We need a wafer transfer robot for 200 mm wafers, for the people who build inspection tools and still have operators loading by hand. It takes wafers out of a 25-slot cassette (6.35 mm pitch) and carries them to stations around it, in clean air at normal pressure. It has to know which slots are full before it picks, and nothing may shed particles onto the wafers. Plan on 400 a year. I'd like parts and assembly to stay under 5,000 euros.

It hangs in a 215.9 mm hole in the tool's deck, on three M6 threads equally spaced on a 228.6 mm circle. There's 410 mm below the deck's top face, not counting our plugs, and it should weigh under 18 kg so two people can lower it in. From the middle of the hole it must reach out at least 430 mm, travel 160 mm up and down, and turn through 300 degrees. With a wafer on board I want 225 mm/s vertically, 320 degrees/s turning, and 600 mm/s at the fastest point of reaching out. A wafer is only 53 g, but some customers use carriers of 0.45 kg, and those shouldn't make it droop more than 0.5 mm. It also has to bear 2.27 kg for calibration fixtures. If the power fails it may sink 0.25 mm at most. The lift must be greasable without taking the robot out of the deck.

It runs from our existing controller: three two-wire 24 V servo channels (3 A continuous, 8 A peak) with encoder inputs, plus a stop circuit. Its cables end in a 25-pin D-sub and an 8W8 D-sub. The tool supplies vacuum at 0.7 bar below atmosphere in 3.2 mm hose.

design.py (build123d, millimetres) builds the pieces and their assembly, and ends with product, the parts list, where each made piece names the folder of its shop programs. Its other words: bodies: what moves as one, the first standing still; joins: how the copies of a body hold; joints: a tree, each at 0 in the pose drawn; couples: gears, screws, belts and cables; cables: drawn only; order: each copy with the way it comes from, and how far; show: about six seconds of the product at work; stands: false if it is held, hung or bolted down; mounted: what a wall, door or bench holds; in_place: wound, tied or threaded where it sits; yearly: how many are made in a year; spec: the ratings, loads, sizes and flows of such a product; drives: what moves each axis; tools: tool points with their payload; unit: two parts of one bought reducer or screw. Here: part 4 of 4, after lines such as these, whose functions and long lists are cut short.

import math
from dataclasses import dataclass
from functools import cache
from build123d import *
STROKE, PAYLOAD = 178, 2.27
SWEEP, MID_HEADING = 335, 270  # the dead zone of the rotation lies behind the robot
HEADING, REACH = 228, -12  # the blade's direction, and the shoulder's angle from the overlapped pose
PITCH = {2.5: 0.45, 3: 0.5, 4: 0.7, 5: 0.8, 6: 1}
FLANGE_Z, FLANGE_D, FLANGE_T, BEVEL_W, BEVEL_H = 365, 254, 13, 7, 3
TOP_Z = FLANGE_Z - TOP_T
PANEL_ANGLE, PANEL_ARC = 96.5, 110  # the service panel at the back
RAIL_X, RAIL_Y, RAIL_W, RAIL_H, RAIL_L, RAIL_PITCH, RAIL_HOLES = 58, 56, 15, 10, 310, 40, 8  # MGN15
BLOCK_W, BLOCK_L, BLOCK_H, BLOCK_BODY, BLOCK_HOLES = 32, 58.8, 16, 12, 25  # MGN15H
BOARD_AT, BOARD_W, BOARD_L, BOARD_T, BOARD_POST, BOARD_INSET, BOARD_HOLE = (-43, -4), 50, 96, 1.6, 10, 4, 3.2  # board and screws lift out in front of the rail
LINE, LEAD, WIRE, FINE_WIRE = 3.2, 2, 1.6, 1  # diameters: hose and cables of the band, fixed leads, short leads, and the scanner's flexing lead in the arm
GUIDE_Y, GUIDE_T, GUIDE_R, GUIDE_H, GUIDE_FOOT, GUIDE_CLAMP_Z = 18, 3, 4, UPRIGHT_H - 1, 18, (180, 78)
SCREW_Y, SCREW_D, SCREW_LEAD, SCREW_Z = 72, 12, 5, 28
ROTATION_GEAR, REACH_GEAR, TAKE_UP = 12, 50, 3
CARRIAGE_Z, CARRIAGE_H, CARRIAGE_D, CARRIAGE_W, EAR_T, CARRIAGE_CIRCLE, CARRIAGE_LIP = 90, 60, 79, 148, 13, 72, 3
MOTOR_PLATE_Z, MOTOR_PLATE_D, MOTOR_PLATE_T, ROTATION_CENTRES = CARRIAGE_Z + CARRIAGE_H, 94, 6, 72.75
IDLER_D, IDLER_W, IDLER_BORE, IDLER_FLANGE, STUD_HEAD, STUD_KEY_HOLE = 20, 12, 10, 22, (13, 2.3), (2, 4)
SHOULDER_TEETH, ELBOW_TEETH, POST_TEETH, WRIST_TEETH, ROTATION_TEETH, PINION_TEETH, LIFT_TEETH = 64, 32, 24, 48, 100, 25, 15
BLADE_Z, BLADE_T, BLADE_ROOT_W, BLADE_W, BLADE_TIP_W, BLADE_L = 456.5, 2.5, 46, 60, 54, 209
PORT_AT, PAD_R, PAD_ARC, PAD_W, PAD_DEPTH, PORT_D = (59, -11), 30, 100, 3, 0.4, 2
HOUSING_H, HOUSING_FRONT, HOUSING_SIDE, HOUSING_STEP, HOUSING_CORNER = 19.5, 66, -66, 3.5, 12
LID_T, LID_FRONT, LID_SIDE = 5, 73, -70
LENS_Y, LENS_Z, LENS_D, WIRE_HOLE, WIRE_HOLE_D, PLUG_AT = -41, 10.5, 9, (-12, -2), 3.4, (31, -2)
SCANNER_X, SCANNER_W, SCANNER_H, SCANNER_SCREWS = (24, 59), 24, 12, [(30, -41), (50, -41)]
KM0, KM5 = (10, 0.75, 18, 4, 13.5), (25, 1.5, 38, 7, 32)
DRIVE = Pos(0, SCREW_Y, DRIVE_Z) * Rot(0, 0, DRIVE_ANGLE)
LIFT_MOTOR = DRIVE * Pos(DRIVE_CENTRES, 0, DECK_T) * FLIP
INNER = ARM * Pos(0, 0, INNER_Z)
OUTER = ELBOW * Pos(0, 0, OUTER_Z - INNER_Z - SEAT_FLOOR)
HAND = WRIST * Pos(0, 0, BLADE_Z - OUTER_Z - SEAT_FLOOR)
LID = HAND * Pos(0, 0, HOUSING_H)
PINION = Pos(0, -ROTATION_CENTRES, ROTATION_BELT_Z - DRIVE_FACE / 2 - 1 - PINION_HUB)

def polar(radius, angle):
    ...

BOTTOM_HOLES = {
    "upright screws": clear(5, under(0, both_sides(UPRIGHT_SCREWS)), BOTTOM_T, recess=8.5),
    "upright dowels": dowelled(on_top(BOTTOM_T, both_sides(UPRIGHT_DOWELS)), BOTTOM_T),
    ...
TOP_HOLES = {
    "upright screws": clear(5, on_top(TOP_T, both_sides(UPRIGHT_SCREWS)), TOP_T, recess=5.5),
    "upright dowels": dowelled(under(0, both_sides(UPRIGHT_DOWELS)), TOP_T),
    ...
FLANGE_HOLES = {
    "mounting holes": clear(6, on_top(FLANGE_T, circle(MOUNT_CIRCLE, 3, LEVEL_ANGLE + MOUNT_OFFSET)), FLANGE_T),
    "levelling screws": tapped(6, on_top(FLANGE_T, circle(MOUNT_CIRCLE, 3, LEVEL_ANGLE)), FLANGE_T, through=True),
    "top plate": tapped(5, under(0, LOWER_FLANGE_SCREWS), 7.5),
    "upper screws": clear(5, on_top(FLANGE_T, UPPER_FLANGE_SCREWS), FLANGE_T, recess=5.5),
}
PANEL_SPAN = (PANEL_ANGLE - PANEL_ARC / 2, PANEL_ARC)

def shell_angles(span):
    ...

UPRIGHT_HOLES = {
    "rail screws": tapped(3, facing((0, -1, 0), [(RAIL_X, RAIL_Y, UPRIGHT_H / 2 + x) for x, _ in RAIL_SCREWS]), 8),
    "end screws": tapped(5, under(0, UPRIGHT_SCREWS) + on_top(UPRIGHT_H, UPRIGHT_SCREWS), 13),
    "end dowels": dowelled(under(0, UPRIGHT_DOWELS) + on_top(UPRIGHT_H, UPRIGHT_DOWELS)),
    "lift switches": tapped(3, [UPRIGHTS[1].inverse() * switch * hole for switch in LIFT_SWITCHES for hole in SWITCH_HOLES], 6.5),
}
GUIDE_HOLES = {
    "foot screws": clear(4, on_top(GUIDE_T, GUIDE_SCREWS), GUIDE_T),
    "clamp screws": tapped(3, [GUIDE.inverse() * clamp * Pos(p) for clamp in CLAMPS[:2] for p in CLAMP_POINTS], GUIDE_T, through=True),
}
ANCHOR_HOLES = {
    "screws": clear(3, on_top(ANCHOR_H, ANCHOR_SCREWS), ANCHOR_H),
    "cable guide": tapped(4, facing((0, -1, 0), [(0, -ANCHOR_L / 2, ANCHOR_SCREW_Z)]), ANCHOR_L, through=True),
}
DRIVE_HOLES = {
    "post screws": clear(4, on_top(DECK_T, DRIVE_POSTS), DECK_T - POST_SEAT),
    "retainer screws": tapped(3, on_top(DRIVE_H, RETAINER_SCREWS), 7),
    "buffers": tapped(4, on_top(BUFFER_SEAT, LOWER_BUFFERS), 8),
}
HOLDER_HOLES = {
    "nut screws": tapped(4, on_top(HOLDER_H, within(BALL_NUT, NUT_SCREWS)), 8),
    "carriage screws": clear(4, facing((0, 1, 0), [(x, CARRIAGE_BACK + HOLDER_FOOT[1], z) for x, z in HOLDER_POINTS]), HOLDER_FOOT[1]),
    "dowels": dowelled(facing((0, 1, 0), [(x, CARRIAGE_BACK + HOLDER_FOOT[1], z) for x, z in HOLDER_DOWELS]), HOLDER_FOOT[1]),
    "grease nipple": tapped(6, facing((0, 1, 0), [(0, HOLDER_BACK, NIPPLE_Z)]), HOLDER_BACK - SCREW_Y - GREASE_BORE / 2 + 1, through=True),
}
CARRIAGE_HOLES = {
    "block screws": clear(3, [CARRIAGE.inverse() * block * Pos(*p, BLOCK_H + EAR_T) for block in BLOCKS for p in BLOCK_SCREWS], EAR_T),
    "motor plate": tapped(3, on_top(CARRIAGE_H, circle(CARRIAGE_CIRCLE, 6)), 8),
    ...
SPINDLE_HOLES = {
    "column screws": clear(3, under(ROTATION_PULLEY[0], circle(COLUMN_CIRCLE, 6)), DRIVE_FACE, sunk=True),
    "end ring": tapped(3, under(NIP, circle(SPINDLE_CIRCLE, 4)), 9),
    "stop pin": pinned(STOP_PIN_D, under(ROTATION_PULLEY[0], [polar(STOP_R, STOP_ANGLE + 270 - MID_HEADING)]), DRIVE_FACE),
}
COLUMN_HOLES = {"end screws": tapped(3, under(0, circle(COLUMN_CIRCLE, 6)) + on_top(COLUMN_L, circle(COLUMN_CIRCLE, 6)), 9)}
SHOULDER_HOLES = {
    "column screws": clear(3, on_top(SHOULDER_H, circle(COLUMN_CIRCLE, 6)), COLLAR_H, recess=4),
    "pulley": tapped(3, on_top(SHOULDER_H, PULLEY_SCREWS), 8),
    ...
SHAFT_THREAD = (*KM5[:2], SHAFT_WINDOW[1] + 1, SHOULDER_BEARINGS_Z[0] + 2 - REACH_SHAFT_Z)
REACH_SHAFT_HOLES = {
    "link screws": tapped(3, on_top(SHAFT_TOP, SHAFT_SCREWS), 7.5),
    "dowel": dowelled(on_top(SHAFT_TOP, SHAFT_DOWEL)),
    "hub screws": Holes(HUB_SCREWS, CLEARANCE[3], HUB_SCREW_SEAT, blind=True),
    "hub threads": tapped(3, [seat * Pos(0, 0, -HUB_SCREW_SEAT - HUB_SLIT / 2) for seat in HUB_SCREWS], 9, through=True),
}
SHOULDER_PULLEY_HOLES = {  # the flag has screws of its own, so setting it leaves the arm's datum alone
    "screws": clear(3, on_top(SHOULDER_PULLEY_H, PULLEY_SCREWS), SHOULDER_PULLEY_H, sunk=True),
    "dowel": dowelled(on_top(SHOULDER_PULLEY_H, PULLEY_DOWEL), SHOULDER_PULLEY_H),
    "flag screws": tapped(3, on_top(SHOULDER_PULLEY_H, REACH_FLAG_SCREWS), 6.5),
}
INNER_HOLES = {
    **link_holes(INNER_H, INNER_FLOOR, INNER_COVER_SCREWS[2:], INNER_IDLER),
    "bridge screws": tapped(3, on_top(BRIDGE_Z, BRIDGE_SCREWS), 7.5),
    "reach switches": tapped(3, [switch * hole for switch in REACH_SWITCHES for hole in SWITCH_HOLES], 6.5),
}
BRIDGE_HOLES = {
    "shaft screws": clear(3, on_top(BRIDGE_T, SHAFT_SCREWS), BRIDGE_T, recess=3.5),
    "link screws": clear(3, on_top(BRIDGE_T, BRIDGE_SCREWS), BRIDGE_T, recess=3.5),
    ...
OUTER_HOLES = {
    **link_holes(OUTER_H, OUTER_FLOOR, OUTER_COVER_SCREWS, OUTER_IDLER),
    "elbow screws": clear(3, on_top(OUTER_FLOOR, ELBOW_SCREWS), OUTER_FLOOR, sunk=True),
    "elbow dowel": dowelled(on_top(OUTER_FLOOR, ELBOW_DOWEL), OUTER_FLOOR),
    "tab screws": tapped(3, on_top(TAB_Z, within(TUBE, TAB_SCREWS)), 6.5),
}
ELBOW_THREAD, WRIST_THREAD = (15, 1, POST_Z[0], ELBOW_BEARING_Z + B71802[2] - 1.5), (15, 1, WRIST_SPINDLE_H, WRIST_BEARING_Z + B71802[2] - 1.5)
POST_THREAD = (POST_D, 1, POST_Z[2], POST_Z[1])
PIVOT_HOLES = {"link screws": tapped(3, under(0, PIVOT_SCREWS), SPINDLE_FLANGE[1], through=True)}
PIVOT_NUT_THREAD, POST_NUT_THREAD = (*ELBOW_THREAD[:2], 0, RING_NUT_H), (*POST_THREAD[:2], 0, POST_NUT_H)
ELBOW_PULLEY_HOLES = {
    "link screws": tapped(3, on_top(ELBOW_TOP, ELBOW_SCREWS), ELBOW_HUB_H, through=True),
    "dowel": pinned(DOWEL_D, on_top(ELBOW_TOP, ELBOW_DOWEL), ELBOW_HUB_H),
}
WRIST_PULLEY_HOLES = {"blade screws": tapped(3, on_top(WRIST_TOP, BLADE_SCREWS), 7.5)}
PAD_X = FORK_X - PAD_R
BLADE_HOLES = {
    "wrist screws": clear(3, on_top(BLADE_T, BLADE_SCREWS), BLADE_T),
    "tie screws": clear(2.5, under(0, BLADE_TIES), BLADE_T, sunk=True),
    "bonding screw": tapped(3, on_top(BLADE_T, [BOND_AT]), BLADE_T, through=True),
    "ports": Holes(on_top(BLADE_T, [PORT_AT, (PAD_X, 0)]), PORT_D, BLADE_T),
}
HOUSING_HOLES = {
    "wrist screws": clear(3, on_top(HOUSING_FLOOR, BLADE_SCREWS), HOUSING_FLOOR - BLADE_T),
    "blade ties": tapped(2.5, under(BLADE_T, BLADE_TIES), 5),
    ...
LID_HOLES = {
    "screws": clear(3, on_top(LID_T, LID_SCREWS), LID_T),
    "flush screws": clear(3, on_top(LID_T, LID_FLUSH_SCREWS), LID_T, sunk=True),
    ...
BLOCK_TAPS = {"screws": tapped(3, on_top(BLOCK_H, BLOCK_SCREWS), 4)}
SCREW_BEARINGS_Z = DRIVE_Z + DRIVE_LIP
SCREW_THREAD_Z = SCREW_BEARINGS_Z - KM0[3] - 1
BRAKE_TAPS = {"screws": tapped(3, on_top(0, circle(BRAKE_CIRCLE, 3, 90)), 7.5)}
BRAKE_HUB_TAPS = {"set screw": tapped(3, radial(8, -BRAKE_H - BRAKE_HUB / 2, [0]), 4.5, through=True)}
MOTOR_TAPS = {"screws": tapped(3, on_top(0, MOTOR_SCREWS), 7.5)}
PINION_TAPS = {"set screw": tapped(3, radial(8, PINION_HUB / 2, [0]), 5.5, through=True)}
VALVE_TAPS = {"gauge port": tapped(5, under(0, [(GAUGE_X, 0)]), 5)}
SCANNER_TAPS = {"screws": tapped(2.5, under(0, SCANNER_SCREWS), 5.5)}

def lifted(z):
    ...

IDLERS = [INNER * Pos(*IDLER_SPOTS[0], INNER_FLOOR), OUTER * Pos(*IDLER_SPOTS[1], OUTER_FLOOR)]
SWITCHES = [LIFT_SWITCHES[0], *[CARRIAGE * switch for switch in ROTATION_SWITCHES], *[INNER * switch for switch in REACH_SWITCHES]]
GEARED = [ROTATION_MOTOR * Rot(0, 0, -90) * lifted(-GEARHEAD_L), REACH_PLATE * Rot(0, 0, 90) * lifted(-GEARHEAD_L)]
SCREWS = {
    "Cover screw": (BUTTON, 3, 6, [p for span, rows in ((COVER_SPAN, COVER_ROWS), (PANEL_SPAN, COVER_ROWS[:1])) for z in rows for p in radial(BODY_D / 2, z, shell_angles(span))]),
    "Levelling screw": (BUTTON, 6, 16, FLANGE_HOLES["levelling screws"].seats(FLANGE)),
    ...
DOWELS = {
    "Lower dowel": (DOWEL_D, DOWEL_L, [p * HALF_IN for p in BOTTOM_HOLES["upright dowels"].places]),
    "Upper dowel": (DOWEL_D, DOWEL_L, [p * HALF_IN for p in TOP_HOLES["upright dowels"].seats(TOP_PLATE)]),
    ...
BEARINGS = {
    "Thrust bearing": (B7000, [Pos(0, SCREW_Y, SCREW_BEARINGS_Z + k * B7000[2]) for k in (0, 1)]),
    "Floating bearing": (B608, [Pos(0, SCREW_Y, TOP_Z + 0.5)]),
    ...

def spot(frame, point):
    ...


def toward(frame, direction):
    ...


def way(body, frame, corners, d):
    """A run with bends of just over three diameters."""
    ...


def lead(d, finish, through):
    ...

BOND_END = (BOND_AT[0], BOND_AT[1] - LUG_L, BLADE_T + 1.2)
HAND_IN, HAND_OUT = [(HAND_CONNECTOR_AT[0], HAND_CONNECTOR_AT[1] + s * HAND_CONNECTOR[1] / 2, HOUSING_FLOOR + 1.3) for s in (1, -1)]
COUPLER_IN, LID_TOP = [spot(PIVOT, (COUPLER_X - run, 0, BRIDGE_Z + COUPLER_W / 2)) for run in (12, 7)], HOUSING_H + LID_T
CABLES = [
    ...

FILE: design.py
    # the fourth core of the hand's lead bonds the blade
    lead(FINE_WIRE, "green plastic", way("hand", HAND, [*[(HAND_OUT[0] + 1.3, y, HAND_OUT[2]) for y in (HAND_OUT[1], -37)], (16, -37, 7), (16, -22, 7),
                                                        (BOND_END[0], -22, 7), (BOND_END[0], -15, 7), (BOND_END[0], -10, BOND_END[2]), BOND_END], FINE_WIRE)),
    # the scanner's lead comes out of the lid in a loop and ends in its plug; the slack inside lets the lid be lifted 55 and laid aside
    lead(WIRE, "grey plastic", way("hand", HAND, [HAND_OUT, (HAND_OUT[0], -49, HAND_OUT[2]), (WIRE_HOLE[0], -49, 8), (*WIRE_HOLE, 12), (*WIRE_HOLE, LID_TOP + 8), (-2, -10, LID_TOP + 8),
                                                  (4, -10, LID_TOP + 1), (13, -7, LID_TOP + 1), (19, PLUG_AT[1], LID_TOP + 1.6), (PLUG_AT[0] - 7, PLUG_AT[1], LID_TOP + 1.6)], WIRE)),
    lead(WIRE, "grey plastic", way("hand", HAND, [(*PLUG_AT, HOUSING_H), (*PLUG_AT, 13), (PLUG_AT[0], 19, 13), (42, 19, LENS_Z), (42, LENS_Y + SCANNER_W / 2, LENS_Z)], WIRE)),
]

# ---------------------------------------------------------------- product


def each(*names):
    """All copies of these fasteners."""
    return [f"{name}-{k + 1}" for name in names for k in range(len((SCREWS | DOWELS)[name][-1]))]


def copies(name, count):
    return [f"{name}-{k + 1}" for k in range(count)]


def ones(*names):
    return [name if name[-1].isdigit() else f"{name}-1" for name in names]


def rings(name, which):
    return copies(f"{name} {which} ring", len(BEARINGS[name][1]))


def threads(*patterns):
    found = []
    for h in (h for holes in patterns for h in holes.values() if h.tap):
        found += [thread(False, h.tap, PITCH[h.tap], spot(p, (0, 0, 0)), spot(p, (0, 0, -h.tap_depth))) for p in h.places]
    return found


def thread(male, d, pitch, start, end):
    ends = [[round(v, 3) for v in p] if isinstance(p, tuple) else [0, 0, p] for p in (start, end)]
    return {"male": male, "d": d, "pitch": pitch, "from": ends[0], "to": ends[1]}


def made(name, material, finish, holes=None, screwed=(), male=True):
    planned = threads(holes or {}) + [thread(male, *size) for size in screwed]
    return {name: {"folder": name.lower().replace(" ", "_"), "material": material, "finish": finish, **({"threads": planned} if planned else {})}}


def bought(name, what, material, finish, grams, tapped_holes=()):
    return {name: {"bought": what, "material": material, "finish": finish, "grams": grams, **({"threads": list(tapped_holes)} if tapped_holes else {})}}


def standoff(name, what, grams, d, length, stud):
    return bought(name, what, "brass C360", "nickel", grams, [thread(True, d, PITCH[d], 0, -stud), thread(False, d, PITCH[d], length, length - min(length - 1, 2.5 * d))])


def lock_nut(name, what, grams, size):
    return bought(name, f"lock nut DIN 981 {what}, M{size[0]} x {size[1]}", "steel C45", "blackened steel", grams, [thread(False, *size[:2], 0, size[3])])


def bearing(name, what, grams=None):
    parts = {f"{name} inner ring": 0.3, f"{name} outer ring": 0.7}
    return {k: v for part, share in parts.items() for k, v in (bought(part, what, STEEL, "steel", round(grams * share)) if grams else {part: {"bought": what}}).items()}


def servo(axis, what, geared):
    parts = {**bought(f"{axis} motor", what, "mild steel S235", "black paint", 300, () if geared else threads(MOTOR_TAPS)),
             **bought(f"{axis} rotor", what, "copper", "copper", 130), **bought(f"{axis} encoder", what, "PC", "dark grey plastic", 20)}
    if geared:
        parts |= {**bought(f"{axis} gearhead", what, "steel C45", "steel", 190, threads(MOTOR_TAPS)), **bought(f"{axis} gear output", what, "steel C45", "steel", 130)}
    return parts


def put(names, way_in=(0, 0, 1), travel=60, **more):
    return {"put": ones(*names) if isinstance(names, (list, tuple)) and not names[0].startswith("@") else list(names),
            "from": [round(v, 4) for v in way_in], "travel": travel, **more}


def screw_in(name, numbers=None, travel=0, **more):
    """One step for each direction in which these screws are driven."""
    _, _, length, places = SCREWS[name]
    steps = {}
    for k, place in enumerate(places, 1):
        if not numbers or k in numbers:
            steps.setdefault(tuple(round(v, 4) + 0 for v in place.z_axis.direction), []).append(f"{name}-{k}")
    return [put(names, direction, travel or length + 6, **more) for direction, names in steps.items()]


def fit(name, number, way_in=(0, 0, 1), travel=60):
    return put([f"{name} inner ring-{number}", f"{name} outer ring-{number}"], way_in, travel)


def first(*names):
    return {"put": ones(*names)}


def thread_on(name):  # an endless belt is slipped over its pulleys, with the motor slid in or before the idler is fitted
    return {"put": ones(name), "in_place": "threaded"}


def hinge(name, on, moves, frame, travel=None):
    return {"name": name, "type": "hinge", "on": on, "moves": moves, "at": list(spot(frame, (0, 0, 0))), "axis": [0, 0, 1], **({"range": travel} if travel else {})}


ALUMINIUM, SHEET, STAINLESS, STEEL = "aluminium 6061-T6", "aluminium 5052-H32", "stainless steel 303", "bearing steel 100Cr6"
NICKEL, CLEAR_ANODISED, BLACK_ANODISED = "nickel", "aluminium", "black anodised"
SERVO = "brushed DC servo motor 24 V 50 W, 0.11 N m, 4500 rpm, with 1000-line encoder and keyed plugs"
PAIRED, URETHANE = "sealed angular contact ball bearing of a matched back-to-back pair with light preload", "urethane, 90 Shore A"
UP, DOWN, BACK, FRONT = (0, 0, 1), (0, 0, -1), (0, 1, 0), (0, -1, 0)
ROTATION_RANGE = [MID_HEADING - HEADING - SWEEP / 2, MID_HEADING - HEADING + SWEEP / 2]
REACH_RANGE = [-90 - REACH, 90 - REACH]
SOCKET_COPIES = copies("Encoder socket", 3) + copies("Sensor socket", 4) + copies("Power socket", 2) + ones("Supply socket", "Arm socket", "Switch socket", "Signal header")
PRESSED = {"Thrust bearing": ("Ball screw", "Lift drive plate"), "Floating bearing": ("Ball screw", None), "Column bearing": ("Rotation spindle", "Carriage"),
           "Shoulder bearing": ("Reach shaft", "Shoulder housing"), "Elbow bearing": ("Elbow spindle", "Elbow pulley"), "Wrist bearing": ("Wrist spindle", "Wrist pulley")}


def pivot_steps(joint, nut):
    return {"group": joint.lower(), "steps": [
        first(f"{joint} pulley"), fit(f"{joint} bearing", 1, DOWN, 15), put([f"{joint} spacer"], UP, 35), fit(f"{joint} bearing", 2, UP, 20),
        put([f"{joint} spindle"], DOWN), put([nut], UP, 25)]}


def upright_steps(k, *more):
    """The guide block is slid aside for the one rail screw that it covers."""
    numbers = range(RAIL_HOLES * (k - 1) + 1, RAIL_HOLES * k + 1)
    return {"group": f"upright {k}", "steps": [
        first(f"Upright-{k}"), put(each("Lower dowel")[2 * k - 2:2 * k], DOWN, 15), put(each("Upper dowel")[2 * k - 2:2 * k], UP, 15),
        put([f"Rail-{k}", f"Guide block-{k}"], FRONT, 20), *screw_in("Rail screw", [n for n in numbers if n != numbers[2]]),
        *screw_in("Rail screw", [numbers[2]], aside={f"Guide block-{k}": [0, 0, BLOCK_L]}), *more]}


def idler_steps(number):
    return {"group": f"idler {number}", "steps": [first(f"Idler stud-{number}"), put([f"Idler sleeve-{number}", f"Idler roller-{number}"], DOWN, 15)]}


def slide_in(number, run):
    """A reach switch is set down beside its flag, and pushed in over it."""
    return {"put": [f"Optical switch-{number}"], "path": [[round(v, 3) for v in toward(SWITCHES[number - 1], (run, 0, 0))], [0, 0, 30]]}


product = {
    "name": "Wafer transfer robot",
    "yearly": 400,
    "pieces": {
        **made("Bottom plate", ALUMINIUM, NICKEL, BOTTOM_HOLES),
        **made("Top plate", ALUMINIUM, CLEAR_ANODISED, TOP_HOLES),
        **made("Flange", ALUMINIUM, NICKEL, FLANGE_HOLES),
        **made("Cover", "stainless steel 304", "stainless steel"),
        **made("Service panel", "stainless steel 304", "stainless steel"),
        **made("Upright", ALUMINIUM, CLEAR_ANODISED, UPRIGHT_HOLES),
        **made("Cable guide", SHEET, CLEAR_ANODISED, GUIDE_HOLES),
        **made("Cable clamp", "acetal (POM)", "white plastic"),
        **made("Interface board", "FR4", "green plastic"),
        **made("Lift drive plate", ALUMINIUM, CLEAR_ANODISED, DRIVE_HOLES),
        **made("Bearing retainer", ALUMINIUM, CLEAR_ANODISED),
        **made("Nut holder", ALUMINIUM, CLEAR_ANODISED, HOLDER_HOLES),
        **made("Carriage", ALUMINIUM, CLEAR_ANODISED, CARRIAGE_HOLES),
        **made("Lift flag", "stainless steel 304", "stainless steel"),
        **made("Rotation motor plate", ALUMINIUM, CLEAR_ANODISED),
        **made("Rotation spindle", ALUMINIUM, CLEAR_ANODISED, SPINDLE_HOLES),
        **made("Outer spacer", STAINLESS, "stainless steel"),
        **made("Inner spacer", STAINLESS, "stainless steel"),
        **made("End ring", ALUMINIUM, CLEAR_ANODISED),
        **made("Rotation flag", "stainless steel 304", "stainless steel"),
        **made("Column", ALUMINIUM, NICKEL, COLUMN_HOLES),
        **made("Shoulder housing", ALUMINIUM, NICKEL, SHOULDER_HOLES),
        **made("Reach motor plate", ALUMINIUM, CLEAR_ANODISED),
        **made("Reach shaft", STAINLESS, "stainless steel", REACH_SHAFT_HOLES, [SHAFT_THREAD]),
        **made("Shoulder pulley", ALUMINIUM, CLEAR_ANODISED, SHOULDER_PULLEY_HOLES),
        **made("Reach flag", "stainless steel 304", "stainless steel"),
        **made("Inner link", ALUMINIUM, NICKEL, INNER_HOLES),
        **made("Inner link cover", SHEET, NICKEL),
        **made("Outer link", ALUMINIUM, NICKEL, OUTER_HOLES),
        **made("Outer link cover", SHEET, NICKEL),
        **made("Joint cap", SHEET, NICKEL),
        **made("Elbow spindle", STAINLESS, "stainless steel", PIVOT_HOLES, [ELBOW_THREAD, POST_THREAD]),
        **made("Wrist spindle", STAINLESS, "stainless steel", PIVOT_HOLES, [WRIST_THREAD]),
        **made("Elbow pulley", ALUMINIUM, CLEAR_ANODISED, ELBOW_PULLEY_HOLES),
        **made("Post pulley", ALUMINIUM, CLEAR_ANODISED),
        **made("Wrist pulley", ALUMINIUM, CLEAR_ANODISED, WRIST_PULLEY_HOLES),
        **made("Idler stud", STAINLESS, "stainless steel"),
        **made("Blade", "stainless steel 304", "stainless steel", BLADE_HOLES),
        **made("Channel strip", "stainless steel 304", "stainless steel"),
        **made("Scanner housing", ALUMINIUM, BLACK_ANODISED, HOUSING_HOLES),
        **made("Scanner lid", ALUMINIUM, BLACK_ANODISED, LID_HOLES),
        **made("Cable guard", "stainless steel 304", "stainless steel"),
        **made("Pivot nut", STAINLESS, "stainless steel", screwed=[PIVOT_NUT_THREAD], male=False),
        **made("Post nut", STAINLESS, "stainless steel", screwed=[POST_NUT_THREAD], male=False),
        **made("Link bridge", ALUMINIUM, CLEAR_ANODISED, BRIDGE_HOLES),
        **made("Drive post", STAINLESS, "stainless steel"),
        **made("Shoulder spacer", STAINLESS, "stainless steel"),
        **made("Elbow spacer", STAINLESS, "stainless steel"),
        **made("Wrist spacer", STAINLESS, "stainless steel"),
        **made("Guide anchor", ALUMINIUM, CLEAR_ANODISED, ANCHOR_HOLES),
        **made("Elbow tube", "stainless steel 304", "stainless steel"),
        **made("Tube tab", "stainless steel 304", "stainless steel"),
        **servo("Lift", SERVO, False),
        **servo("Rotation", f"{SERVO} and planetary gearbox {ROTATION_GEAR}:1, backlash 3 arcmin", True),

        **servo("Reach", f"{SERVO} and preloaded planetary gearbox {REACH_GEAR}:1, backlash 1 arcmin", True),
        **bought("Ball screw", "ball screw 12 x 5 with flanged nut", STEEL, "steel", 270, [thread(True, *KM0[:2], SCREW_THREAD_Z, SCREW_BEARINGS_Z + 1)]),
        **bought("Ball nut", "ball screw 12 x 5 with flanged nut", STEEL, "steel", 120),
        **bought("Rail", "linear guide MGN15H, rail 310 long", STEEL, "steel", 330),
        **bought("Guide block", "linear guide MGN15H, rail 310 long", STEEL, "steel", 92, threads(BLOCK_TAPS)),
        **bought("Brake", "power-off holding brake 24 V 5 W, 0.4 N m", "mild steel S235", "blackened steel", 130, threads(BRAKE_TAPS)),
        **bought("Brake hub", "power-off holding brake 24 V 5 W, 0.4 N m", "mild steel S235", "steel", 20, threads(BRAKE_HUB_TAPS)),
        **bearing("Thrust bearing", "angular contact ball bearing 7000, 10 x 26 x 8", 19),
        **bearing("Floating bearing", "BEARING 608"),
        **bearing("Column bearing", f"{PAIRED}, 71810, 50 x 65 x 7", 52),
        **bearing("Shoulder bearing", f"{PAIRED}, 71805, 25 x 37 x 7", 21),
        **bearing("Elbow bearing", f"{PAIRED}, 71802, 15 x 24 x 5", 7),
        **bearing("Wrist bearing", f"{PAIRED}, 71802, 15 x 24 x 5", 7),
        **bought("Wave spring", "wave spring washer 64.5 x 60 for a 65 bore, free height 3, 150 N at 1.5", "stainless spring steel 301", "stainless steel", 2),
        **lock_nut("Screw nut", "KM0", 5, KM0),
        **lock_nut("Shaft nut", "KM5", 28, KM5),
        **bought("Motor pulley", "timing pulley T5, 15 zero-gap teeth, flanged, bore 6", ALUMINIUM, "aluminium", 17, threads(PINION_TAPS)),
        **bought("Screw pulley", "timing pulley T5, 15 zero-gap teeth, no flanges, bore 8", ALUMINIUM, "aluminium", 14, threads(PINION_TAPS)),
        **bought("Rotation pinion", "timing pulley AT3, 25 zero-gap teeth, flanged, bore 8", ALUMINIUM, "aluminium", 16, threads(PINION_TAPS)),
        **bought("Lift belt", "timing belt 10 T5 x 280, steel-corded polyurethane", "TPU", "#c9b98a plastic", 7),
        **bought("Rotation belt", "timing belt 10 AT3 x 351, steel-corded polyurethane", "TPU", "#c9b98a plastic", 8),
        **bought("Inner belt", "timing belt 10 AT3 x 417, steel-corded polyurethane", "TPU", "#c9b98a plastic", 10),
        **bought("Outer belt", "timing belt 10 AT3 x 381, steel-corded polyurethane", "TPU", "#c9b98a plastic", 9),
        **bought("Idler sleeve", "flanged idler roller on ball bearings, 10 x 20 x 12", STEEL, "steel", 5),
        **bought("Idler roller", "flanged idler roller on ball bearings, 10 x 20 x 12", STEEL, "steel", 13),
        **bought("Buffer", f"buffer 12 x 25 with M4 stud, {URETHANE}, 200 N/mm", "rubber", "black rubber", 5, [thread(True, 4, 0.7, 0, -6)]),
        **bought("Rotation buffer", f"bumper sleeve 11 x 5 x 7, {URETHANE}", "rubber", "black rubber", 0.6),
        **bought("Reach buffer", f"bumper sleeve 8 x 4 x 5, {URETHANE}", "rubber", "black rubber", 0.2),
        **bought("Grease nipple", "grease nipple DIN 71412 M6", "mild steel S235", "zinc steel", 3, [thread(True, 6, 1, 0, -4)]),
        **standoff("Connector post", "hexagon standoff M3 x 10, male and female", 2, 3, BOARD_POST, 6),
        **standoff("Board post", "hexagon standoff M3 x 10, male and female", 2, 3, BOARD_POST, 6),
        **standoff("Jack screw", "D-sub jack screw M3", 1, 3, 5, 6),
        **bought("Signal connector", "D-sub connector, 25 pins, shell B", "mild steel S235", "zinc steel", 14),
        **bought("Power connector", "D-sub connector 8W8, 20 A contacts, shell C", "mild steel S235", "zinc steel", 28),
        **bought("Column connector", "keyed flange connector with plug, 14 contacts (two of 10 A) and one air contact", "PBT-GF30", "black plastic", 6),
        **bought("Arm connector", "keyed wire-to-wire connector, 6 pins, self-adhesive", "PA6", "white plastic", 0.6),
        **bought("Hand connector", "keyed micro wire-to-wire connector, 4 pins, self-adhesive", "PA6", "white plastic", 0.1),
        **bought("Hose coupler", "straight barb coupler for 3.2 hose, self-adhesive", "PA6", "white plastic", 0.1),
        **bought("Cable tie", "cable tie 2.5 x 140", "PA6", "black plastic", 0.4),
        **bought("Arm socket", "JST PH header with plug, 6 pins", "PA6", "white plastic", 1),
        **bought("Switch socket", "JST PH header with plug, 4 pins", "PA6", "white plastic", 1),
        **bought("Encoder socket", "JST PH header with plug, 5 pins", "PA6", "white plastic", 1),
        **bought("Sensor socket", "JST PH header with plug, 3 pins", "PA6", "white plastic", 1),
        **bought("Power socket", "JST PH header with plug, 2 pins", "PA6", "white plastic", 1),
        **bought("Supply socket", "JST XH header with plug, 2 pins", "PA6", "white plastic", 1),
        **bought("Signal header", "IDC box header with plug, 26 pins", "PBT-GF30", "black plastic", 6),
        **bought("Optical switch", "slotted optical sensor 5 V, open collector, dark-on", "PC", "black plastic", 3),
        **bought("Lift limit switch", "slotted optical sensor 5 V, open collector, light-on", "PC", "black plastic", 3),
        **bought("Panel screw", "low-head shoulder screw M3 x 5, shoulder 4 x 1.4", STAINLESS, "stainless steel", 0.8, [thread(True, 3, 0.5, 0, -5)]),
        **bought("Bonding lug", "crimp ring terminal M3", "copper", "tin", 0.3),
        **bought("Vacuum valve", "three-way solenoid valve 24 V 1.5 W on a manifold", ALUMINIUM, "aluminium", 45, threads(VALVE_TAPS)),
        **bought("Vacuum switch", "vacuum sensor 5 V with set-point potentiometer and swivelling body, M5", "PBT-GF30", "dark grey plastic", 6, [thread(True, 5, 0.8, 0, -4)]),
        **bought("Vacuum inlet", "bulkhead barb elbow M5 for 3.2 hose", "PA6", "black plastic", 1, [thread(True, 5, 0.8, 0, -5)]),
        **bought("Wrist elbow", "snap-in right-angle grommet 9 x 3.2", "rubber", "black rubber", 1),
        **bought("Blade elbow", "barb elbow M3 for 3.2 hose", "PA6", "white plastic", 1, [thread(True, 3, 0.5, 0, -3)]),
        **bought("Scanner", "reflective laser wafer-mapping sensor 5 V 0.3 W", ALUMINIUM, "dark grey paint", 25, threads(SCANNER_TAPS)),
        **bought("Scanner plug", "miniature wire-to-wire connector, 3 pins", "PA6", "light grey plastic", 1),
        **bought("Grommet", "snap-in grommet 3.4 x 1.7", "rubber", "black rubber", 0.1),
        "O-ring": {"bought": "ORING 4x1"},
        **{name: {"bought": f"{kind} M{d}x{length}", "finish": "blackened steel" if name in ("Lid screw", "Hub screw") else "stainless steel"} for name, (kind, d, length, _) in SCREWS.items()},
        **{name: {"bought": f"ISO2338 {d}x{length}"} for name, (d, length, _) in DOWELS.items()},
    },
    "bodies": {
        "body": ones("Bottom plate"),
        "lift rotor": ones("Lift rotor", "Motor pulley", "Motor pulley set screw"),
        "lift screw": ones("Ball screw", "Screw pulley", "Screw pulley set screw", "Screw nut", "Brake hub", "Brake set screw")
        + rings("Thrust bearing", "inner") + rings("Floating bearing", "inner"),
        "carriage": ones("Carriage", "Guide block-1", "Guide block-2", "Nut holder", "Ball nut", "Grease nipple", "Lift flag", "Cable guard", "Cable clamp-3", "Optical switch-2", "Optical switch-3",
                         "Connector post-1", "Connector post-2", "Column connector", "Outer spacer", "Wave spring", "Rotation motor plate", "Rotation buffer",
                         "Rotation gearhead", "Rotation motor", "Rotation encoder", "Rotation belt") + rings("Column bearing", "outer")
        + each("Block screw", "Holder screw", "Ball nut screw", "Lift flag screw", "Carriage clamp screw", "Connector screw", "Rotation switch screw", "Motor plate screw", "Rotation gearhead screw",
               "Block dowel", "Holder dowel", "Fixed stop pin"),
        "rotation rotor": ones("Rotation rotor"),
        "rotation pinion": ones("Rotation gear output", "Rotation pinion", "Pinion set screw"),
        "column": ones("Column", "Rotation spindle", "Inner spacer", "End ring", "Rotation flag", "Shoulder housing", "Reach motor plate", "Reach gearhead", "Reach motor", "Reach encoder",
                       "Cable tie", "Shoulder pulley", "Reach flag", "Reach buffer-1", "Reach buffer-2") + rings("Column bearing", "inner") + rings("Shoulder bearing", "outer")
        + each("Spindle screw", "End ring screw", "Collar screw", "Reach plate screw", "Reach gearhead screw", "Shoulder pulley screw", "Reach flag screw", "Moving stop pin", "Reach stop pin", "Pulley dowel"),
        "reach rotor": ones("Reach rotor"),
        "inner link": ones("Inner link", "Link bridge", "Inner link cover", "Reach shaft", "Shoulder spacer", "Reach gear output", "Shaft nut", "Optical switch-4", "Optical switch-5", "Arm connector",
                           "Hose coupler", "Inner belt", "Idler stud-1", "Idler sleeve-1", "Joint cap-1", "Elbow spindle", "Elbow spacer", "Pivot nut-1", "Post pulley", "Post nut")
        + rings("Shoulder bearing", "inner") + rings("Elbow bearing", "inner")
        + each("Hub screw", "Inner link screw", "Bridge screw", "Reach switch screw", "Elbow spindle screw", "Elbow cap screw", "Inner stud screw", "Inner cover screw", "Shoulder dowel"),
        "inner idler": ones("Idler roller-1"),
        "outer link": ones("Outer link", "Outer link cover", "Elbow pulley", "Outer belt", "Idler stud-2", "Idler sleeve-2", "Joint cap-2", "Wrist spindle", "Wrist spacer", "Pivot nut-2", "Elbow tube", "Tube tab")
        + rings("Elbow bearing", "outer") + rings("Wrist bearing", "inner") + each("Outer link screw", "Wrist spindle screw", "Wrist cap screw", "Outer stud screw", "Tab screw", "Outer cover screw", "Elbow dowel"),
        "outer idler": ones("Idler roller-2"),
        "hand": ones("Blade", "Channel strip", "Wrist pulley", "Scanner housing", "Scanner", "Scanner lid", "Wrist elbow", "Blade elbow", "Scanner plug", "Hand connector", "Grommet", "Bonding lug", "O-ring-1", "O-ring-2")
        + rings("Wrist bearing", "outer") + each("Blade screw", "Blade tie screw", "Bonding screw", "Scanner screw", "Lid screw", "Flush lid screw"),
    },
    "joins": [
        # Of the bearing rings, only the outer ones at column, shoulder, elbow and wrist have interference; the rest are push fits that a nut, cap or shoulder holds
        *[[ring, f"{seat}-1", "press"] for name, seats in PRESSED.items() for which, seat in zip(("inner", "outer"), seats) if seat for ring in rings(name, which)],
        *[[dowel, f"Upright-{1 + k // 2}", "press"] for name in ("Lower dowel", "Upper dowel") for k, dowel in enumerate(each(name))],
        *[[pin, f"{seat}-1", "press"] for name, seat in (("Block dowel", "Carriage"), ("Holder dowel", "Carriage"), ("Fixed stop pin", "Carriage"), ("Moving stop pin", "Rotation spindle"),
                                                         ("Reach stop pin", "Shoulder housing"), ("Pulley dowel", "Shoulder housing"), ("Shoulder dowel", "Reach shaft"), ("Elbow dowel", "Elbow pulley")) for pin in each(name)],
        ["Rotation buffer-1", "Fixed stop pin-1", "press"],
        *[[f"Reach buffer-{k}", f"Reach stop pin-{k}", "press"] for k in (1, 2)],
        ["Cable tie-1", "Reach encoder-1", "tie"],
        ["Arm connector-1", "Inner link-1", "glue"],
        ["Hose coupler-1", "Inner link-1", "glue"],
        ["Hand connector-1", "Scanner housing-1", "glue"],
        ["Grommet-1", "Scanner lid-1", "snap"],
        ["Wrist elbow-1", "Scanner lid-1", "snap"],
        ["Reach shaft-1", "Reach gear output-1", "clamp"],
        ["Elbow tube-1", "Tube tab-1", "solder"],  # silver-brazed by torch, in a jig
        *[[socket, "Interface board-1", "solder"] for socket in SOCKET_COPIES],
        ["Channel strip-1", "Blade-1", "glue"],
        ["Scanner plug-1", "Scanner lid-1", "glue"],
    ],
    "joints": [
        {"name": "lift", "type": "slide", "on": "body", "moves": "carriage", "at": [0, 0, CARRIAGE_Z], "axis": [0, 0, 1], "range": [0, STROKE]},
        hinge("rotation", "carriage", "column", lifted(MOTOR_PLATE_Z), ROTATION_RANGE),
        hinge("reach", "column", "inner link", INNER, REACH_RANGE),
        hinge("elbow", "inner link", "outer link", OUTER, [-2 * v for v in REACH_RANGE[::-1]]),
        hinge("wrist", "outer link", "hand", HAND, REACH_RANGE),
        hinge("lift screw", "body", "lift screw", DRIVE),
        hinge("lift rotor", "body", "lift rotor", LIFT_MOTOR),
        hinge("rotation pinion", "carriage", "rotation pinion", PINION),
        hinge("rotation rotor", "carriage", "rotation rotor", GEARED[0]),
        hinge("reach rotor", "column", "reach rotor", GEARED[1]),
        hinge("inner idler", "inner link", "inner idler", IDLERS[0] * lifted(IDLER_W / 2)),
        hinge("outer idler", "outer link", "outer idler", IDLERS[1] * lifted(IDLER_W / 2)),
    ],
    "couples": [
        {"follows": "lift screw", "drive": "lift", "ratio": -360 / SCREW_LEAD, "between": ones("Ball screw", "Ball nut"), "unit": True},
        {"follows": "lift rotor", "drive": "lift screw", "between": ones("Motor pulley", "Screw pulley"), "belt": "Lift belt-1"},
        {"follows": "rotation pinion", "drive": "rotation", "between": ones("Rotation pinion", "Rotation spindle"), "belt": "Rotation belt-1", "ratio": ROTATION_TEETH / PINION_TEETH},
        {"follows": "rotation rotor", "drive": "rotation pinion", "ratio": ROTATION_GEAR, "between": ones("Rotation rotor", "Rotation gear output"), "unit": True},
        {"follows": "reach rotor", "drive": "reach", "ratio": REACH_GEAR, "between": ones("Reach rotor", "Reach gear output"), "unit": True},
        # The shoulder and post pulleys stand still on the link before, so each link's belt rolls round them and turns the next joint backward
        {"follows": "elbow", "drive": "reach", "between": ones("Elbow pulley", "Shoulder pulley"), "belt": "Inner belt-1", "ratio": -SHOULDER_TEETH / ELBOW_TEETH},
        {"follows": "wrist", "drive": "elbow", "between": ones("Wrist pulley", "Post pulley"), "belt": "Outer belt-1", "ratio": -POST_TEETH / WRIST_TEETH},
        # No belt is crossed: the idlers run on the backs of the belts, and so turn against the pulleys
        {"follows": "inner idler", "drive": "elbow", "between": ones("Idler roller-1", "Elbow pulley"), "belt": "Inner belt-1", "crossed": True},
        {"follows": "outer idler", "drive": "wrist", "between": ones("Idler roller-2", "Wrist pulley"), "belt": "Outer belt-1", "crossed": True},
    ],
    "drives": [  # the amplifiers' current limits keep the peaks of rotation and reach within what their belts' teeth carry
        {"joint": "lift", "by": ones("Lift motor", "Lift rotor"), "rated": 120, "peak": 350, "speed": 254, "brake": True},
        {"joint": "rotation", "by": ones("Rotation motor", "Rotation rotor"), "rated": 4, "peak": 4.8, "speed": 360},
        {"joint": "reach", "by": ones("Reach motor", "Reach rotor"), "rated": 4.4, "peak": 6.5, "speed": 180},  # 0.11 x 50 x 0.8; it holds the full payload in a swing at top speed with the links overlapped
    ],
    "tools": [{"on": "Blade-1", "at": list(spot(HAND, (PAD_X, 0, BLADE_T))), "payload_kg": PAYLOAD}],
    # Rails, from the separate controller, which holds their fuses. Its stop circuit, which a power loss, the stop button and every limit switch open,
    # takes each motor off its amplifier, shorts it through a braking resistor, and opens the brake's input, which sets the brake:
    #   motor PWM, 24 V, 2.7 A a motor (8 A peak): power connector contacts 7-8 lift, 1-2 rotation, 5-6 reach, each by its own black 2 x 0.5 mm2 cable to the motor's plug
    #   24 V, 0.5 A: power connector contacts 3-4, orange lead, the interface board's only XH socket; its transistors switch the brake and the valve (blue leads)
    #   5 V, 0.5 A: the board's step-down module, for the three encoders, for the home and limit switches of each axis, the vacuum switch and the scanner (grey)
    # Each limit switch conducts while its axis is in range, so an overrun, a pulled plug and a broken lead all open the stop circuit:
    # those of rotation and reach are dark-on behind a long track, the lift's two are light-on and are darkened past the ends.
    # Encoder, switch and scanner signals return by the ribbon cable. The connectors' shells earth the frame.
    # The blade drains to the frame: lug, green lead, a core of the hand's lead and of the arm's cable, 1 megohm on the board, a board post, the plated bottom plate.
    # The harness parts at the column connector, the arm connector with the hose coupler, and the hand connector.
    "cables": CABLES,
    "order": [
        first("Bottom plate"),
        put(["Signal connector", "Power connector"], DOWN, 25),
        put(copies("Jack screw", 4), DOWN, 20),
        put(["Vacuum inlet"], UP, 20),
        {"group": "valve", "steps": [first("Vacuum valve"), put(["Vacuum switch"], DOWN, 10)]},
        put(["@valve"]), *screw_in("Valve screw"),  # the two lift out together
        put(["Guide anchor"], UP, 20), *screw_in("Anchor screw"),
        put(copies("Board post", 4), UP, 15),
        {"group": "board", "steps": [first("Interface board"), put(SOCKET_COPIES, UP, 15)]},
        put(["@board"]), *screw_in("Board screw"),
        put(copies("Drive post", 3), UP, 15),
        {"group": "screw", "steps": [first("Ball screw", "Ball nut"), put(["Nut holder"], DOWN, 110), put(["Grease nipple"], BACK, 15)]},
        {"group": "lift drive", "steps": [
            first("Lift drive plate"), fit("Thrust bearing", 1, UP, 25), fit("Thrust bearing", 2, UP, 20),
            put(["Bearing retainer"]), *screw_in("Retainer screw"), put(["Buffer-1", "Buffer-2"], UP, 15),
            put(["@screw"], UP, 80), put(["Screw nut"], DOWN, 35),
            put(["Lift motor", "Lift encoder", "Lift rotor"], UP, 35), *screw_in("Lift motor screw"),
            put(["Screw pulley", "Motor pulley"], DOWN, 30), *screw_in("Screw pulley set screw"), *screw_in("Motor pulley set screw"),
            thread_on("Lift belt")]},  # it is hooked round the motor's pulley, and then slid up onto the screw's, which has no flange
        put(["@lift drive"], UP, 80), *screw_in("Drive plate screw", travel=330),
        upright_steps(1), upright_steps(2, put(["Optical switch-1", *copies("Lift limit switch", 2)], (1, 0, 0), 15), *screw_in("Lift switch screw")),
        put(["@upright 2"], UP, 20), *screw_in("Lower upright screw", (3, 4)),
        {"group": "carriage", "steps": [
            first("Carriage"), put(each("Block dowel"), BACK, 15), put(["@upright 1"], BACK, 20), *screw_in("Block screw", range(1, 5), 90),
            put(["Lift flag"], BACK, 40), *screw_in("Lift flag screw", travel=40),
            fit("Column bearing", 1, UP, 270), put(["Outer spacer", "Inner spacer"], UP, 260), fit("Column bearing", 2, UP, 220), put(["Wave spring"], UP, 220),
            {"group": "rotation drive", "steps": [
                first("Rotation motor plate"),
                put(["Rotation gearhead", "Rotation gear output", "Rotation motor", "Rotation encoder", "Rotation rotor"], DOWN, 40), *screw_in("Rotation gearhead screw"),
                put(["Rotation pinion"], UP, 25), *screw_in("Pinion set screw")]},
            put(["@rotation drive"], FRONT, 120), put(["Fixed stop pin"], UP, 25), *screw_in("Motor plate screw"), put(["Rotation buffer"], UP, 15),
            {"group": "column", "steps": [first("Column"), put(["Rotation spindle"], DOWN, 15), *screw_in("Spindle screw"), put(["Moving stop pin"], DOWN, 15)]},
            put(["@column"], UP, 280), thread_on("Rotation belt"),  # it is dropped over the column; to change it, the arm is unplugged and comes off with the flange
            put(["End ring"], DOWN, 90), put(["Rotation flag"], DOWN, 90), *screw_in("End ring screw", travel=90),
            *[put([f"Optical switch-{k}"], toward(SWITCHES[k - 1], (1, 0, 0)), 8) for k in (2, 3)], *screw_in("Rotation switch screw"),
            put(copies("Connector post", 2), DOWN, 15), put(["Column connector"], DOWN, 20), *screw_in("Connector screw")]},
        # The first rail is the master. The second block, the holder and last of all the ball nut are screwed fast where they then stand, with the lift down.
        put(["@carriage"], UP, 370), *screw_in("Lower upright screw", (1, 2)), *screw_in("Block screw", range(5, 9), 130),
        put(each("Holder dowel"), BACK, 55), *screw_in("Holder screw", travel=55), *screw_in("Ball nut screw", travel=240),
        put(["Cable clamp-3"], FRONT, 30), put(["Cable guard"], FRONT, 30), *screw_in("Carriage clamp screw"),
        put(["Brake", "Brake hub"], UP, 45), *screw_in("Brake set screw"), fit("Floating bearing", 1, UP, 15),
        {"group": "top plate", "steps": [first("Top plate"), put(["Buffer-3", "Buffer-4"], DOWN, 15), put(["Cable guide"], DOWN, 15), *screw_in("Guide screw", (1, 2))]},
        put(["@top plate"], UP, GUIDE_H + 35), *screw_in("Upper upright screw"), *screw_in("Brake screw"), *screw_in("Guide screw", [3]),
        put(["Cable clamp-1", "Cable clamp-2"], (-1, 0, 0), 50), *screw_in("Guide clamp screw"),
        put(["Flange"], UP, 30), *screw_in("Upper flange screw"), *screw_in("Flange screw", travel=TOP_Z + 20),
        {"group": "shoulder", "steps": [
            first("Shoulder housing"), put(each("Reach stop pin", "Pulley dowel"), UP, 15), fit("Shoulder bearing", 2, UP, 15), put(["Shoulder spacer"], DOWN, 80), fit("Shoulder bearing", 1, DOWN),
            put(["Reach shaft"], UP, 95), put(["Shaft nut"], DOWN, 55),
            {"group": "reach drive", "steps": [
                first("Reach motor plate"), put(["Reach gearhead", "Reach gear output", "Reach motor", "Reach encoder", "Reach rotor"], DOWN, 35), *screw_in("Reach gearhead screw"),
                {"put": ones("Cable tie"), "in_place": "tied"}]},
            put(["@reach drive"], DOWN, 35), *screw_in("Reach plate screw"), *screw_in("Hub screw", travel=40)]},
        put(["@shoulder"], UP, 215), *screw_in("Collar screw"),
        put(copies("Reach buffer", 2), UP, 15), put(["Shoulder pulley"], UP, 30), *screw_in("Shoulder pulley screw"), put(["Shoulder dowel"], UP, 15),
        pivot_steps("Elbow", "Pivot nut-1"), idler_steps(1),
        {"group": "inner link", "steps": [
            first("Inner link"), put(["@elbow"], UP, 40), *screw_in("Elbow spindle screw"), put(["Joint cap-1"], DOWN, 10), *screw_in("Elbow cap screw"), put(["Elbow dowel"], UP, 15)]},
        # The open link rests on the collar while its belt, 4.5 slack without the idler, is laid in from above; flag, switches and bridge follow
        put(["@inner link"], UP, 35), thread_on("Inner belt"), put(["Reach flag"], UP, 20), *screw_in("Reach flag screw"),
        slide_in(4, 3.5), slide_in(5, 6.5), *screw_in("Reach switch screw"),
        put(["Link bridge"], UP, 15), *screw_in("Bridge screw"), *screw_in("Inner link screw"),
        put(["@idler 1"], UP, 35), *screw_in("Inner stud screw"), put(["Arm connector", "Hose coupler"], UP, 15),
        put(["Inner link cover"], UP, 30), *screw_in("Inner cover screw"),
        pivot_steps("Wrist", "Pivot nut-2"), idler_steps(2),
        {"group": "outer link", "steps": [first("Outer link"), put(["@wrist"], UP, 30), *screw_in("Wrist spindle screw"), put(["Joint cap-2"], DOWN, 10), *screw_in("Wrist cap screw")]},
        put(["@outer link"], UP, 25), *screw_in("Outer link screw"), put(["Post pulley"], UP, 20), thread_on("Outer belt"), put(["@idler 2"], UP, 25), *screw_in("Outer stud screw"),
        # With the links overlapped and a setting bar in the wrist pulley's holes, the heading is set and the post pulley drawn onto its taper
        put(["Post nut"], UP, 15),
        {"group": "elbow tube", "steps": [first("Tube tab"), put(["Elbow tube"], UP, 15)]},
        put(["@elbow tube"], UP, 20), *screw_in("Tab screw"), put(["Outer link cover"], UP, 15), *screw_in("Outer cover screw"),
        {"group": "blade", "steps": [first("Blade"), put(["Channel strip"], DOWN, 10)]},
        {"group": "hand", "steps": [
            first("Scanner housing"), put(["Scanner"], UP, 25), *screw_in("Scanner screw"), put(["Hand connector"], UP, 20), put(["O-ring-1"], DOWN, 10), put(["@blade"], DOWN, 10), *screw_in("Blade tie screw"),
            put(["Bonding lug"], UP, 20), *screw_in("Bonding screw", travel=25)]},
        put(["@hand"], UP, 15), *screw_in("Blade screw"), put(["O-ring-2"], UP, 10),
        {"group": "lid", "steps": [first("Scanner lid"), put(["Wrist elbow", "Blade elbow", "Scanner plug", "Grommet"], UP, 20)]},
        put(["@lid"], UP, 15), *screw_in("Lid screw"), *screw_in("Flush lid screw"),
        *[put([f"Panel screw-{k}"], (*polar(1, angle), 0), 12) for k, angle in enumerate(shell_angles(PANEL_SPAN), 1)],
        {"put": ones("Service panel"), "path": [[0, 0, -12], [round(v, 3) for v in (*polar(30, PANEL_ANGLE), 0)]]},
        put(["Cover"], DOWN, FLANGE_Z + 5), *screw_in("Cover screw"), *screw_in("Levelling screw"),
    ],
    "show": [
        {"move": {"lift": 20, "reach": -20}, "seconds": 0.6},
        {"move": {"reach": 75}, "seconds": 1},
        {"move": {"lift": 28}, "seconds": 0.3},
        {"move": {"reach": -20}, "seconds": 1},
        {"move": {"rotation": 130, "lift": 170}, "seconds": 1.3},
        {"move": {"reach": 85}, "seconds": 1},
        {"move": {"lift": 162}, "seconds": 0.3},
        {"move": {"reach": 0}, "seconds": 0.9},
        {"move": {"rotation": 0, "lift": 0}, "seconds": 1.3},
    ],
    "stands": False,
    "mounted": ones("Flange"),  # it hangs by its flange in a deck hole of 215.9
    "spec": {
        "grams": 15000,
        "volts": 24,
        "loads": [{"on": "Blade-1", "newtons": round(PAYLOAD * 9.81, 1), "way": list(DOWN), "at": list(spot(HAND, (PAD_X, 0, BLADE_T)))}],
        "flows": [{"of": "air", "bar": -0.7, "in": list(spot(HAND, (PAD_X, 0, BLADE_T - 0.7))), "out": list(spot(LID, (*PORT_AT, LID_T))), "bore": 1.2}],  # from the pad to the hose
    },
}
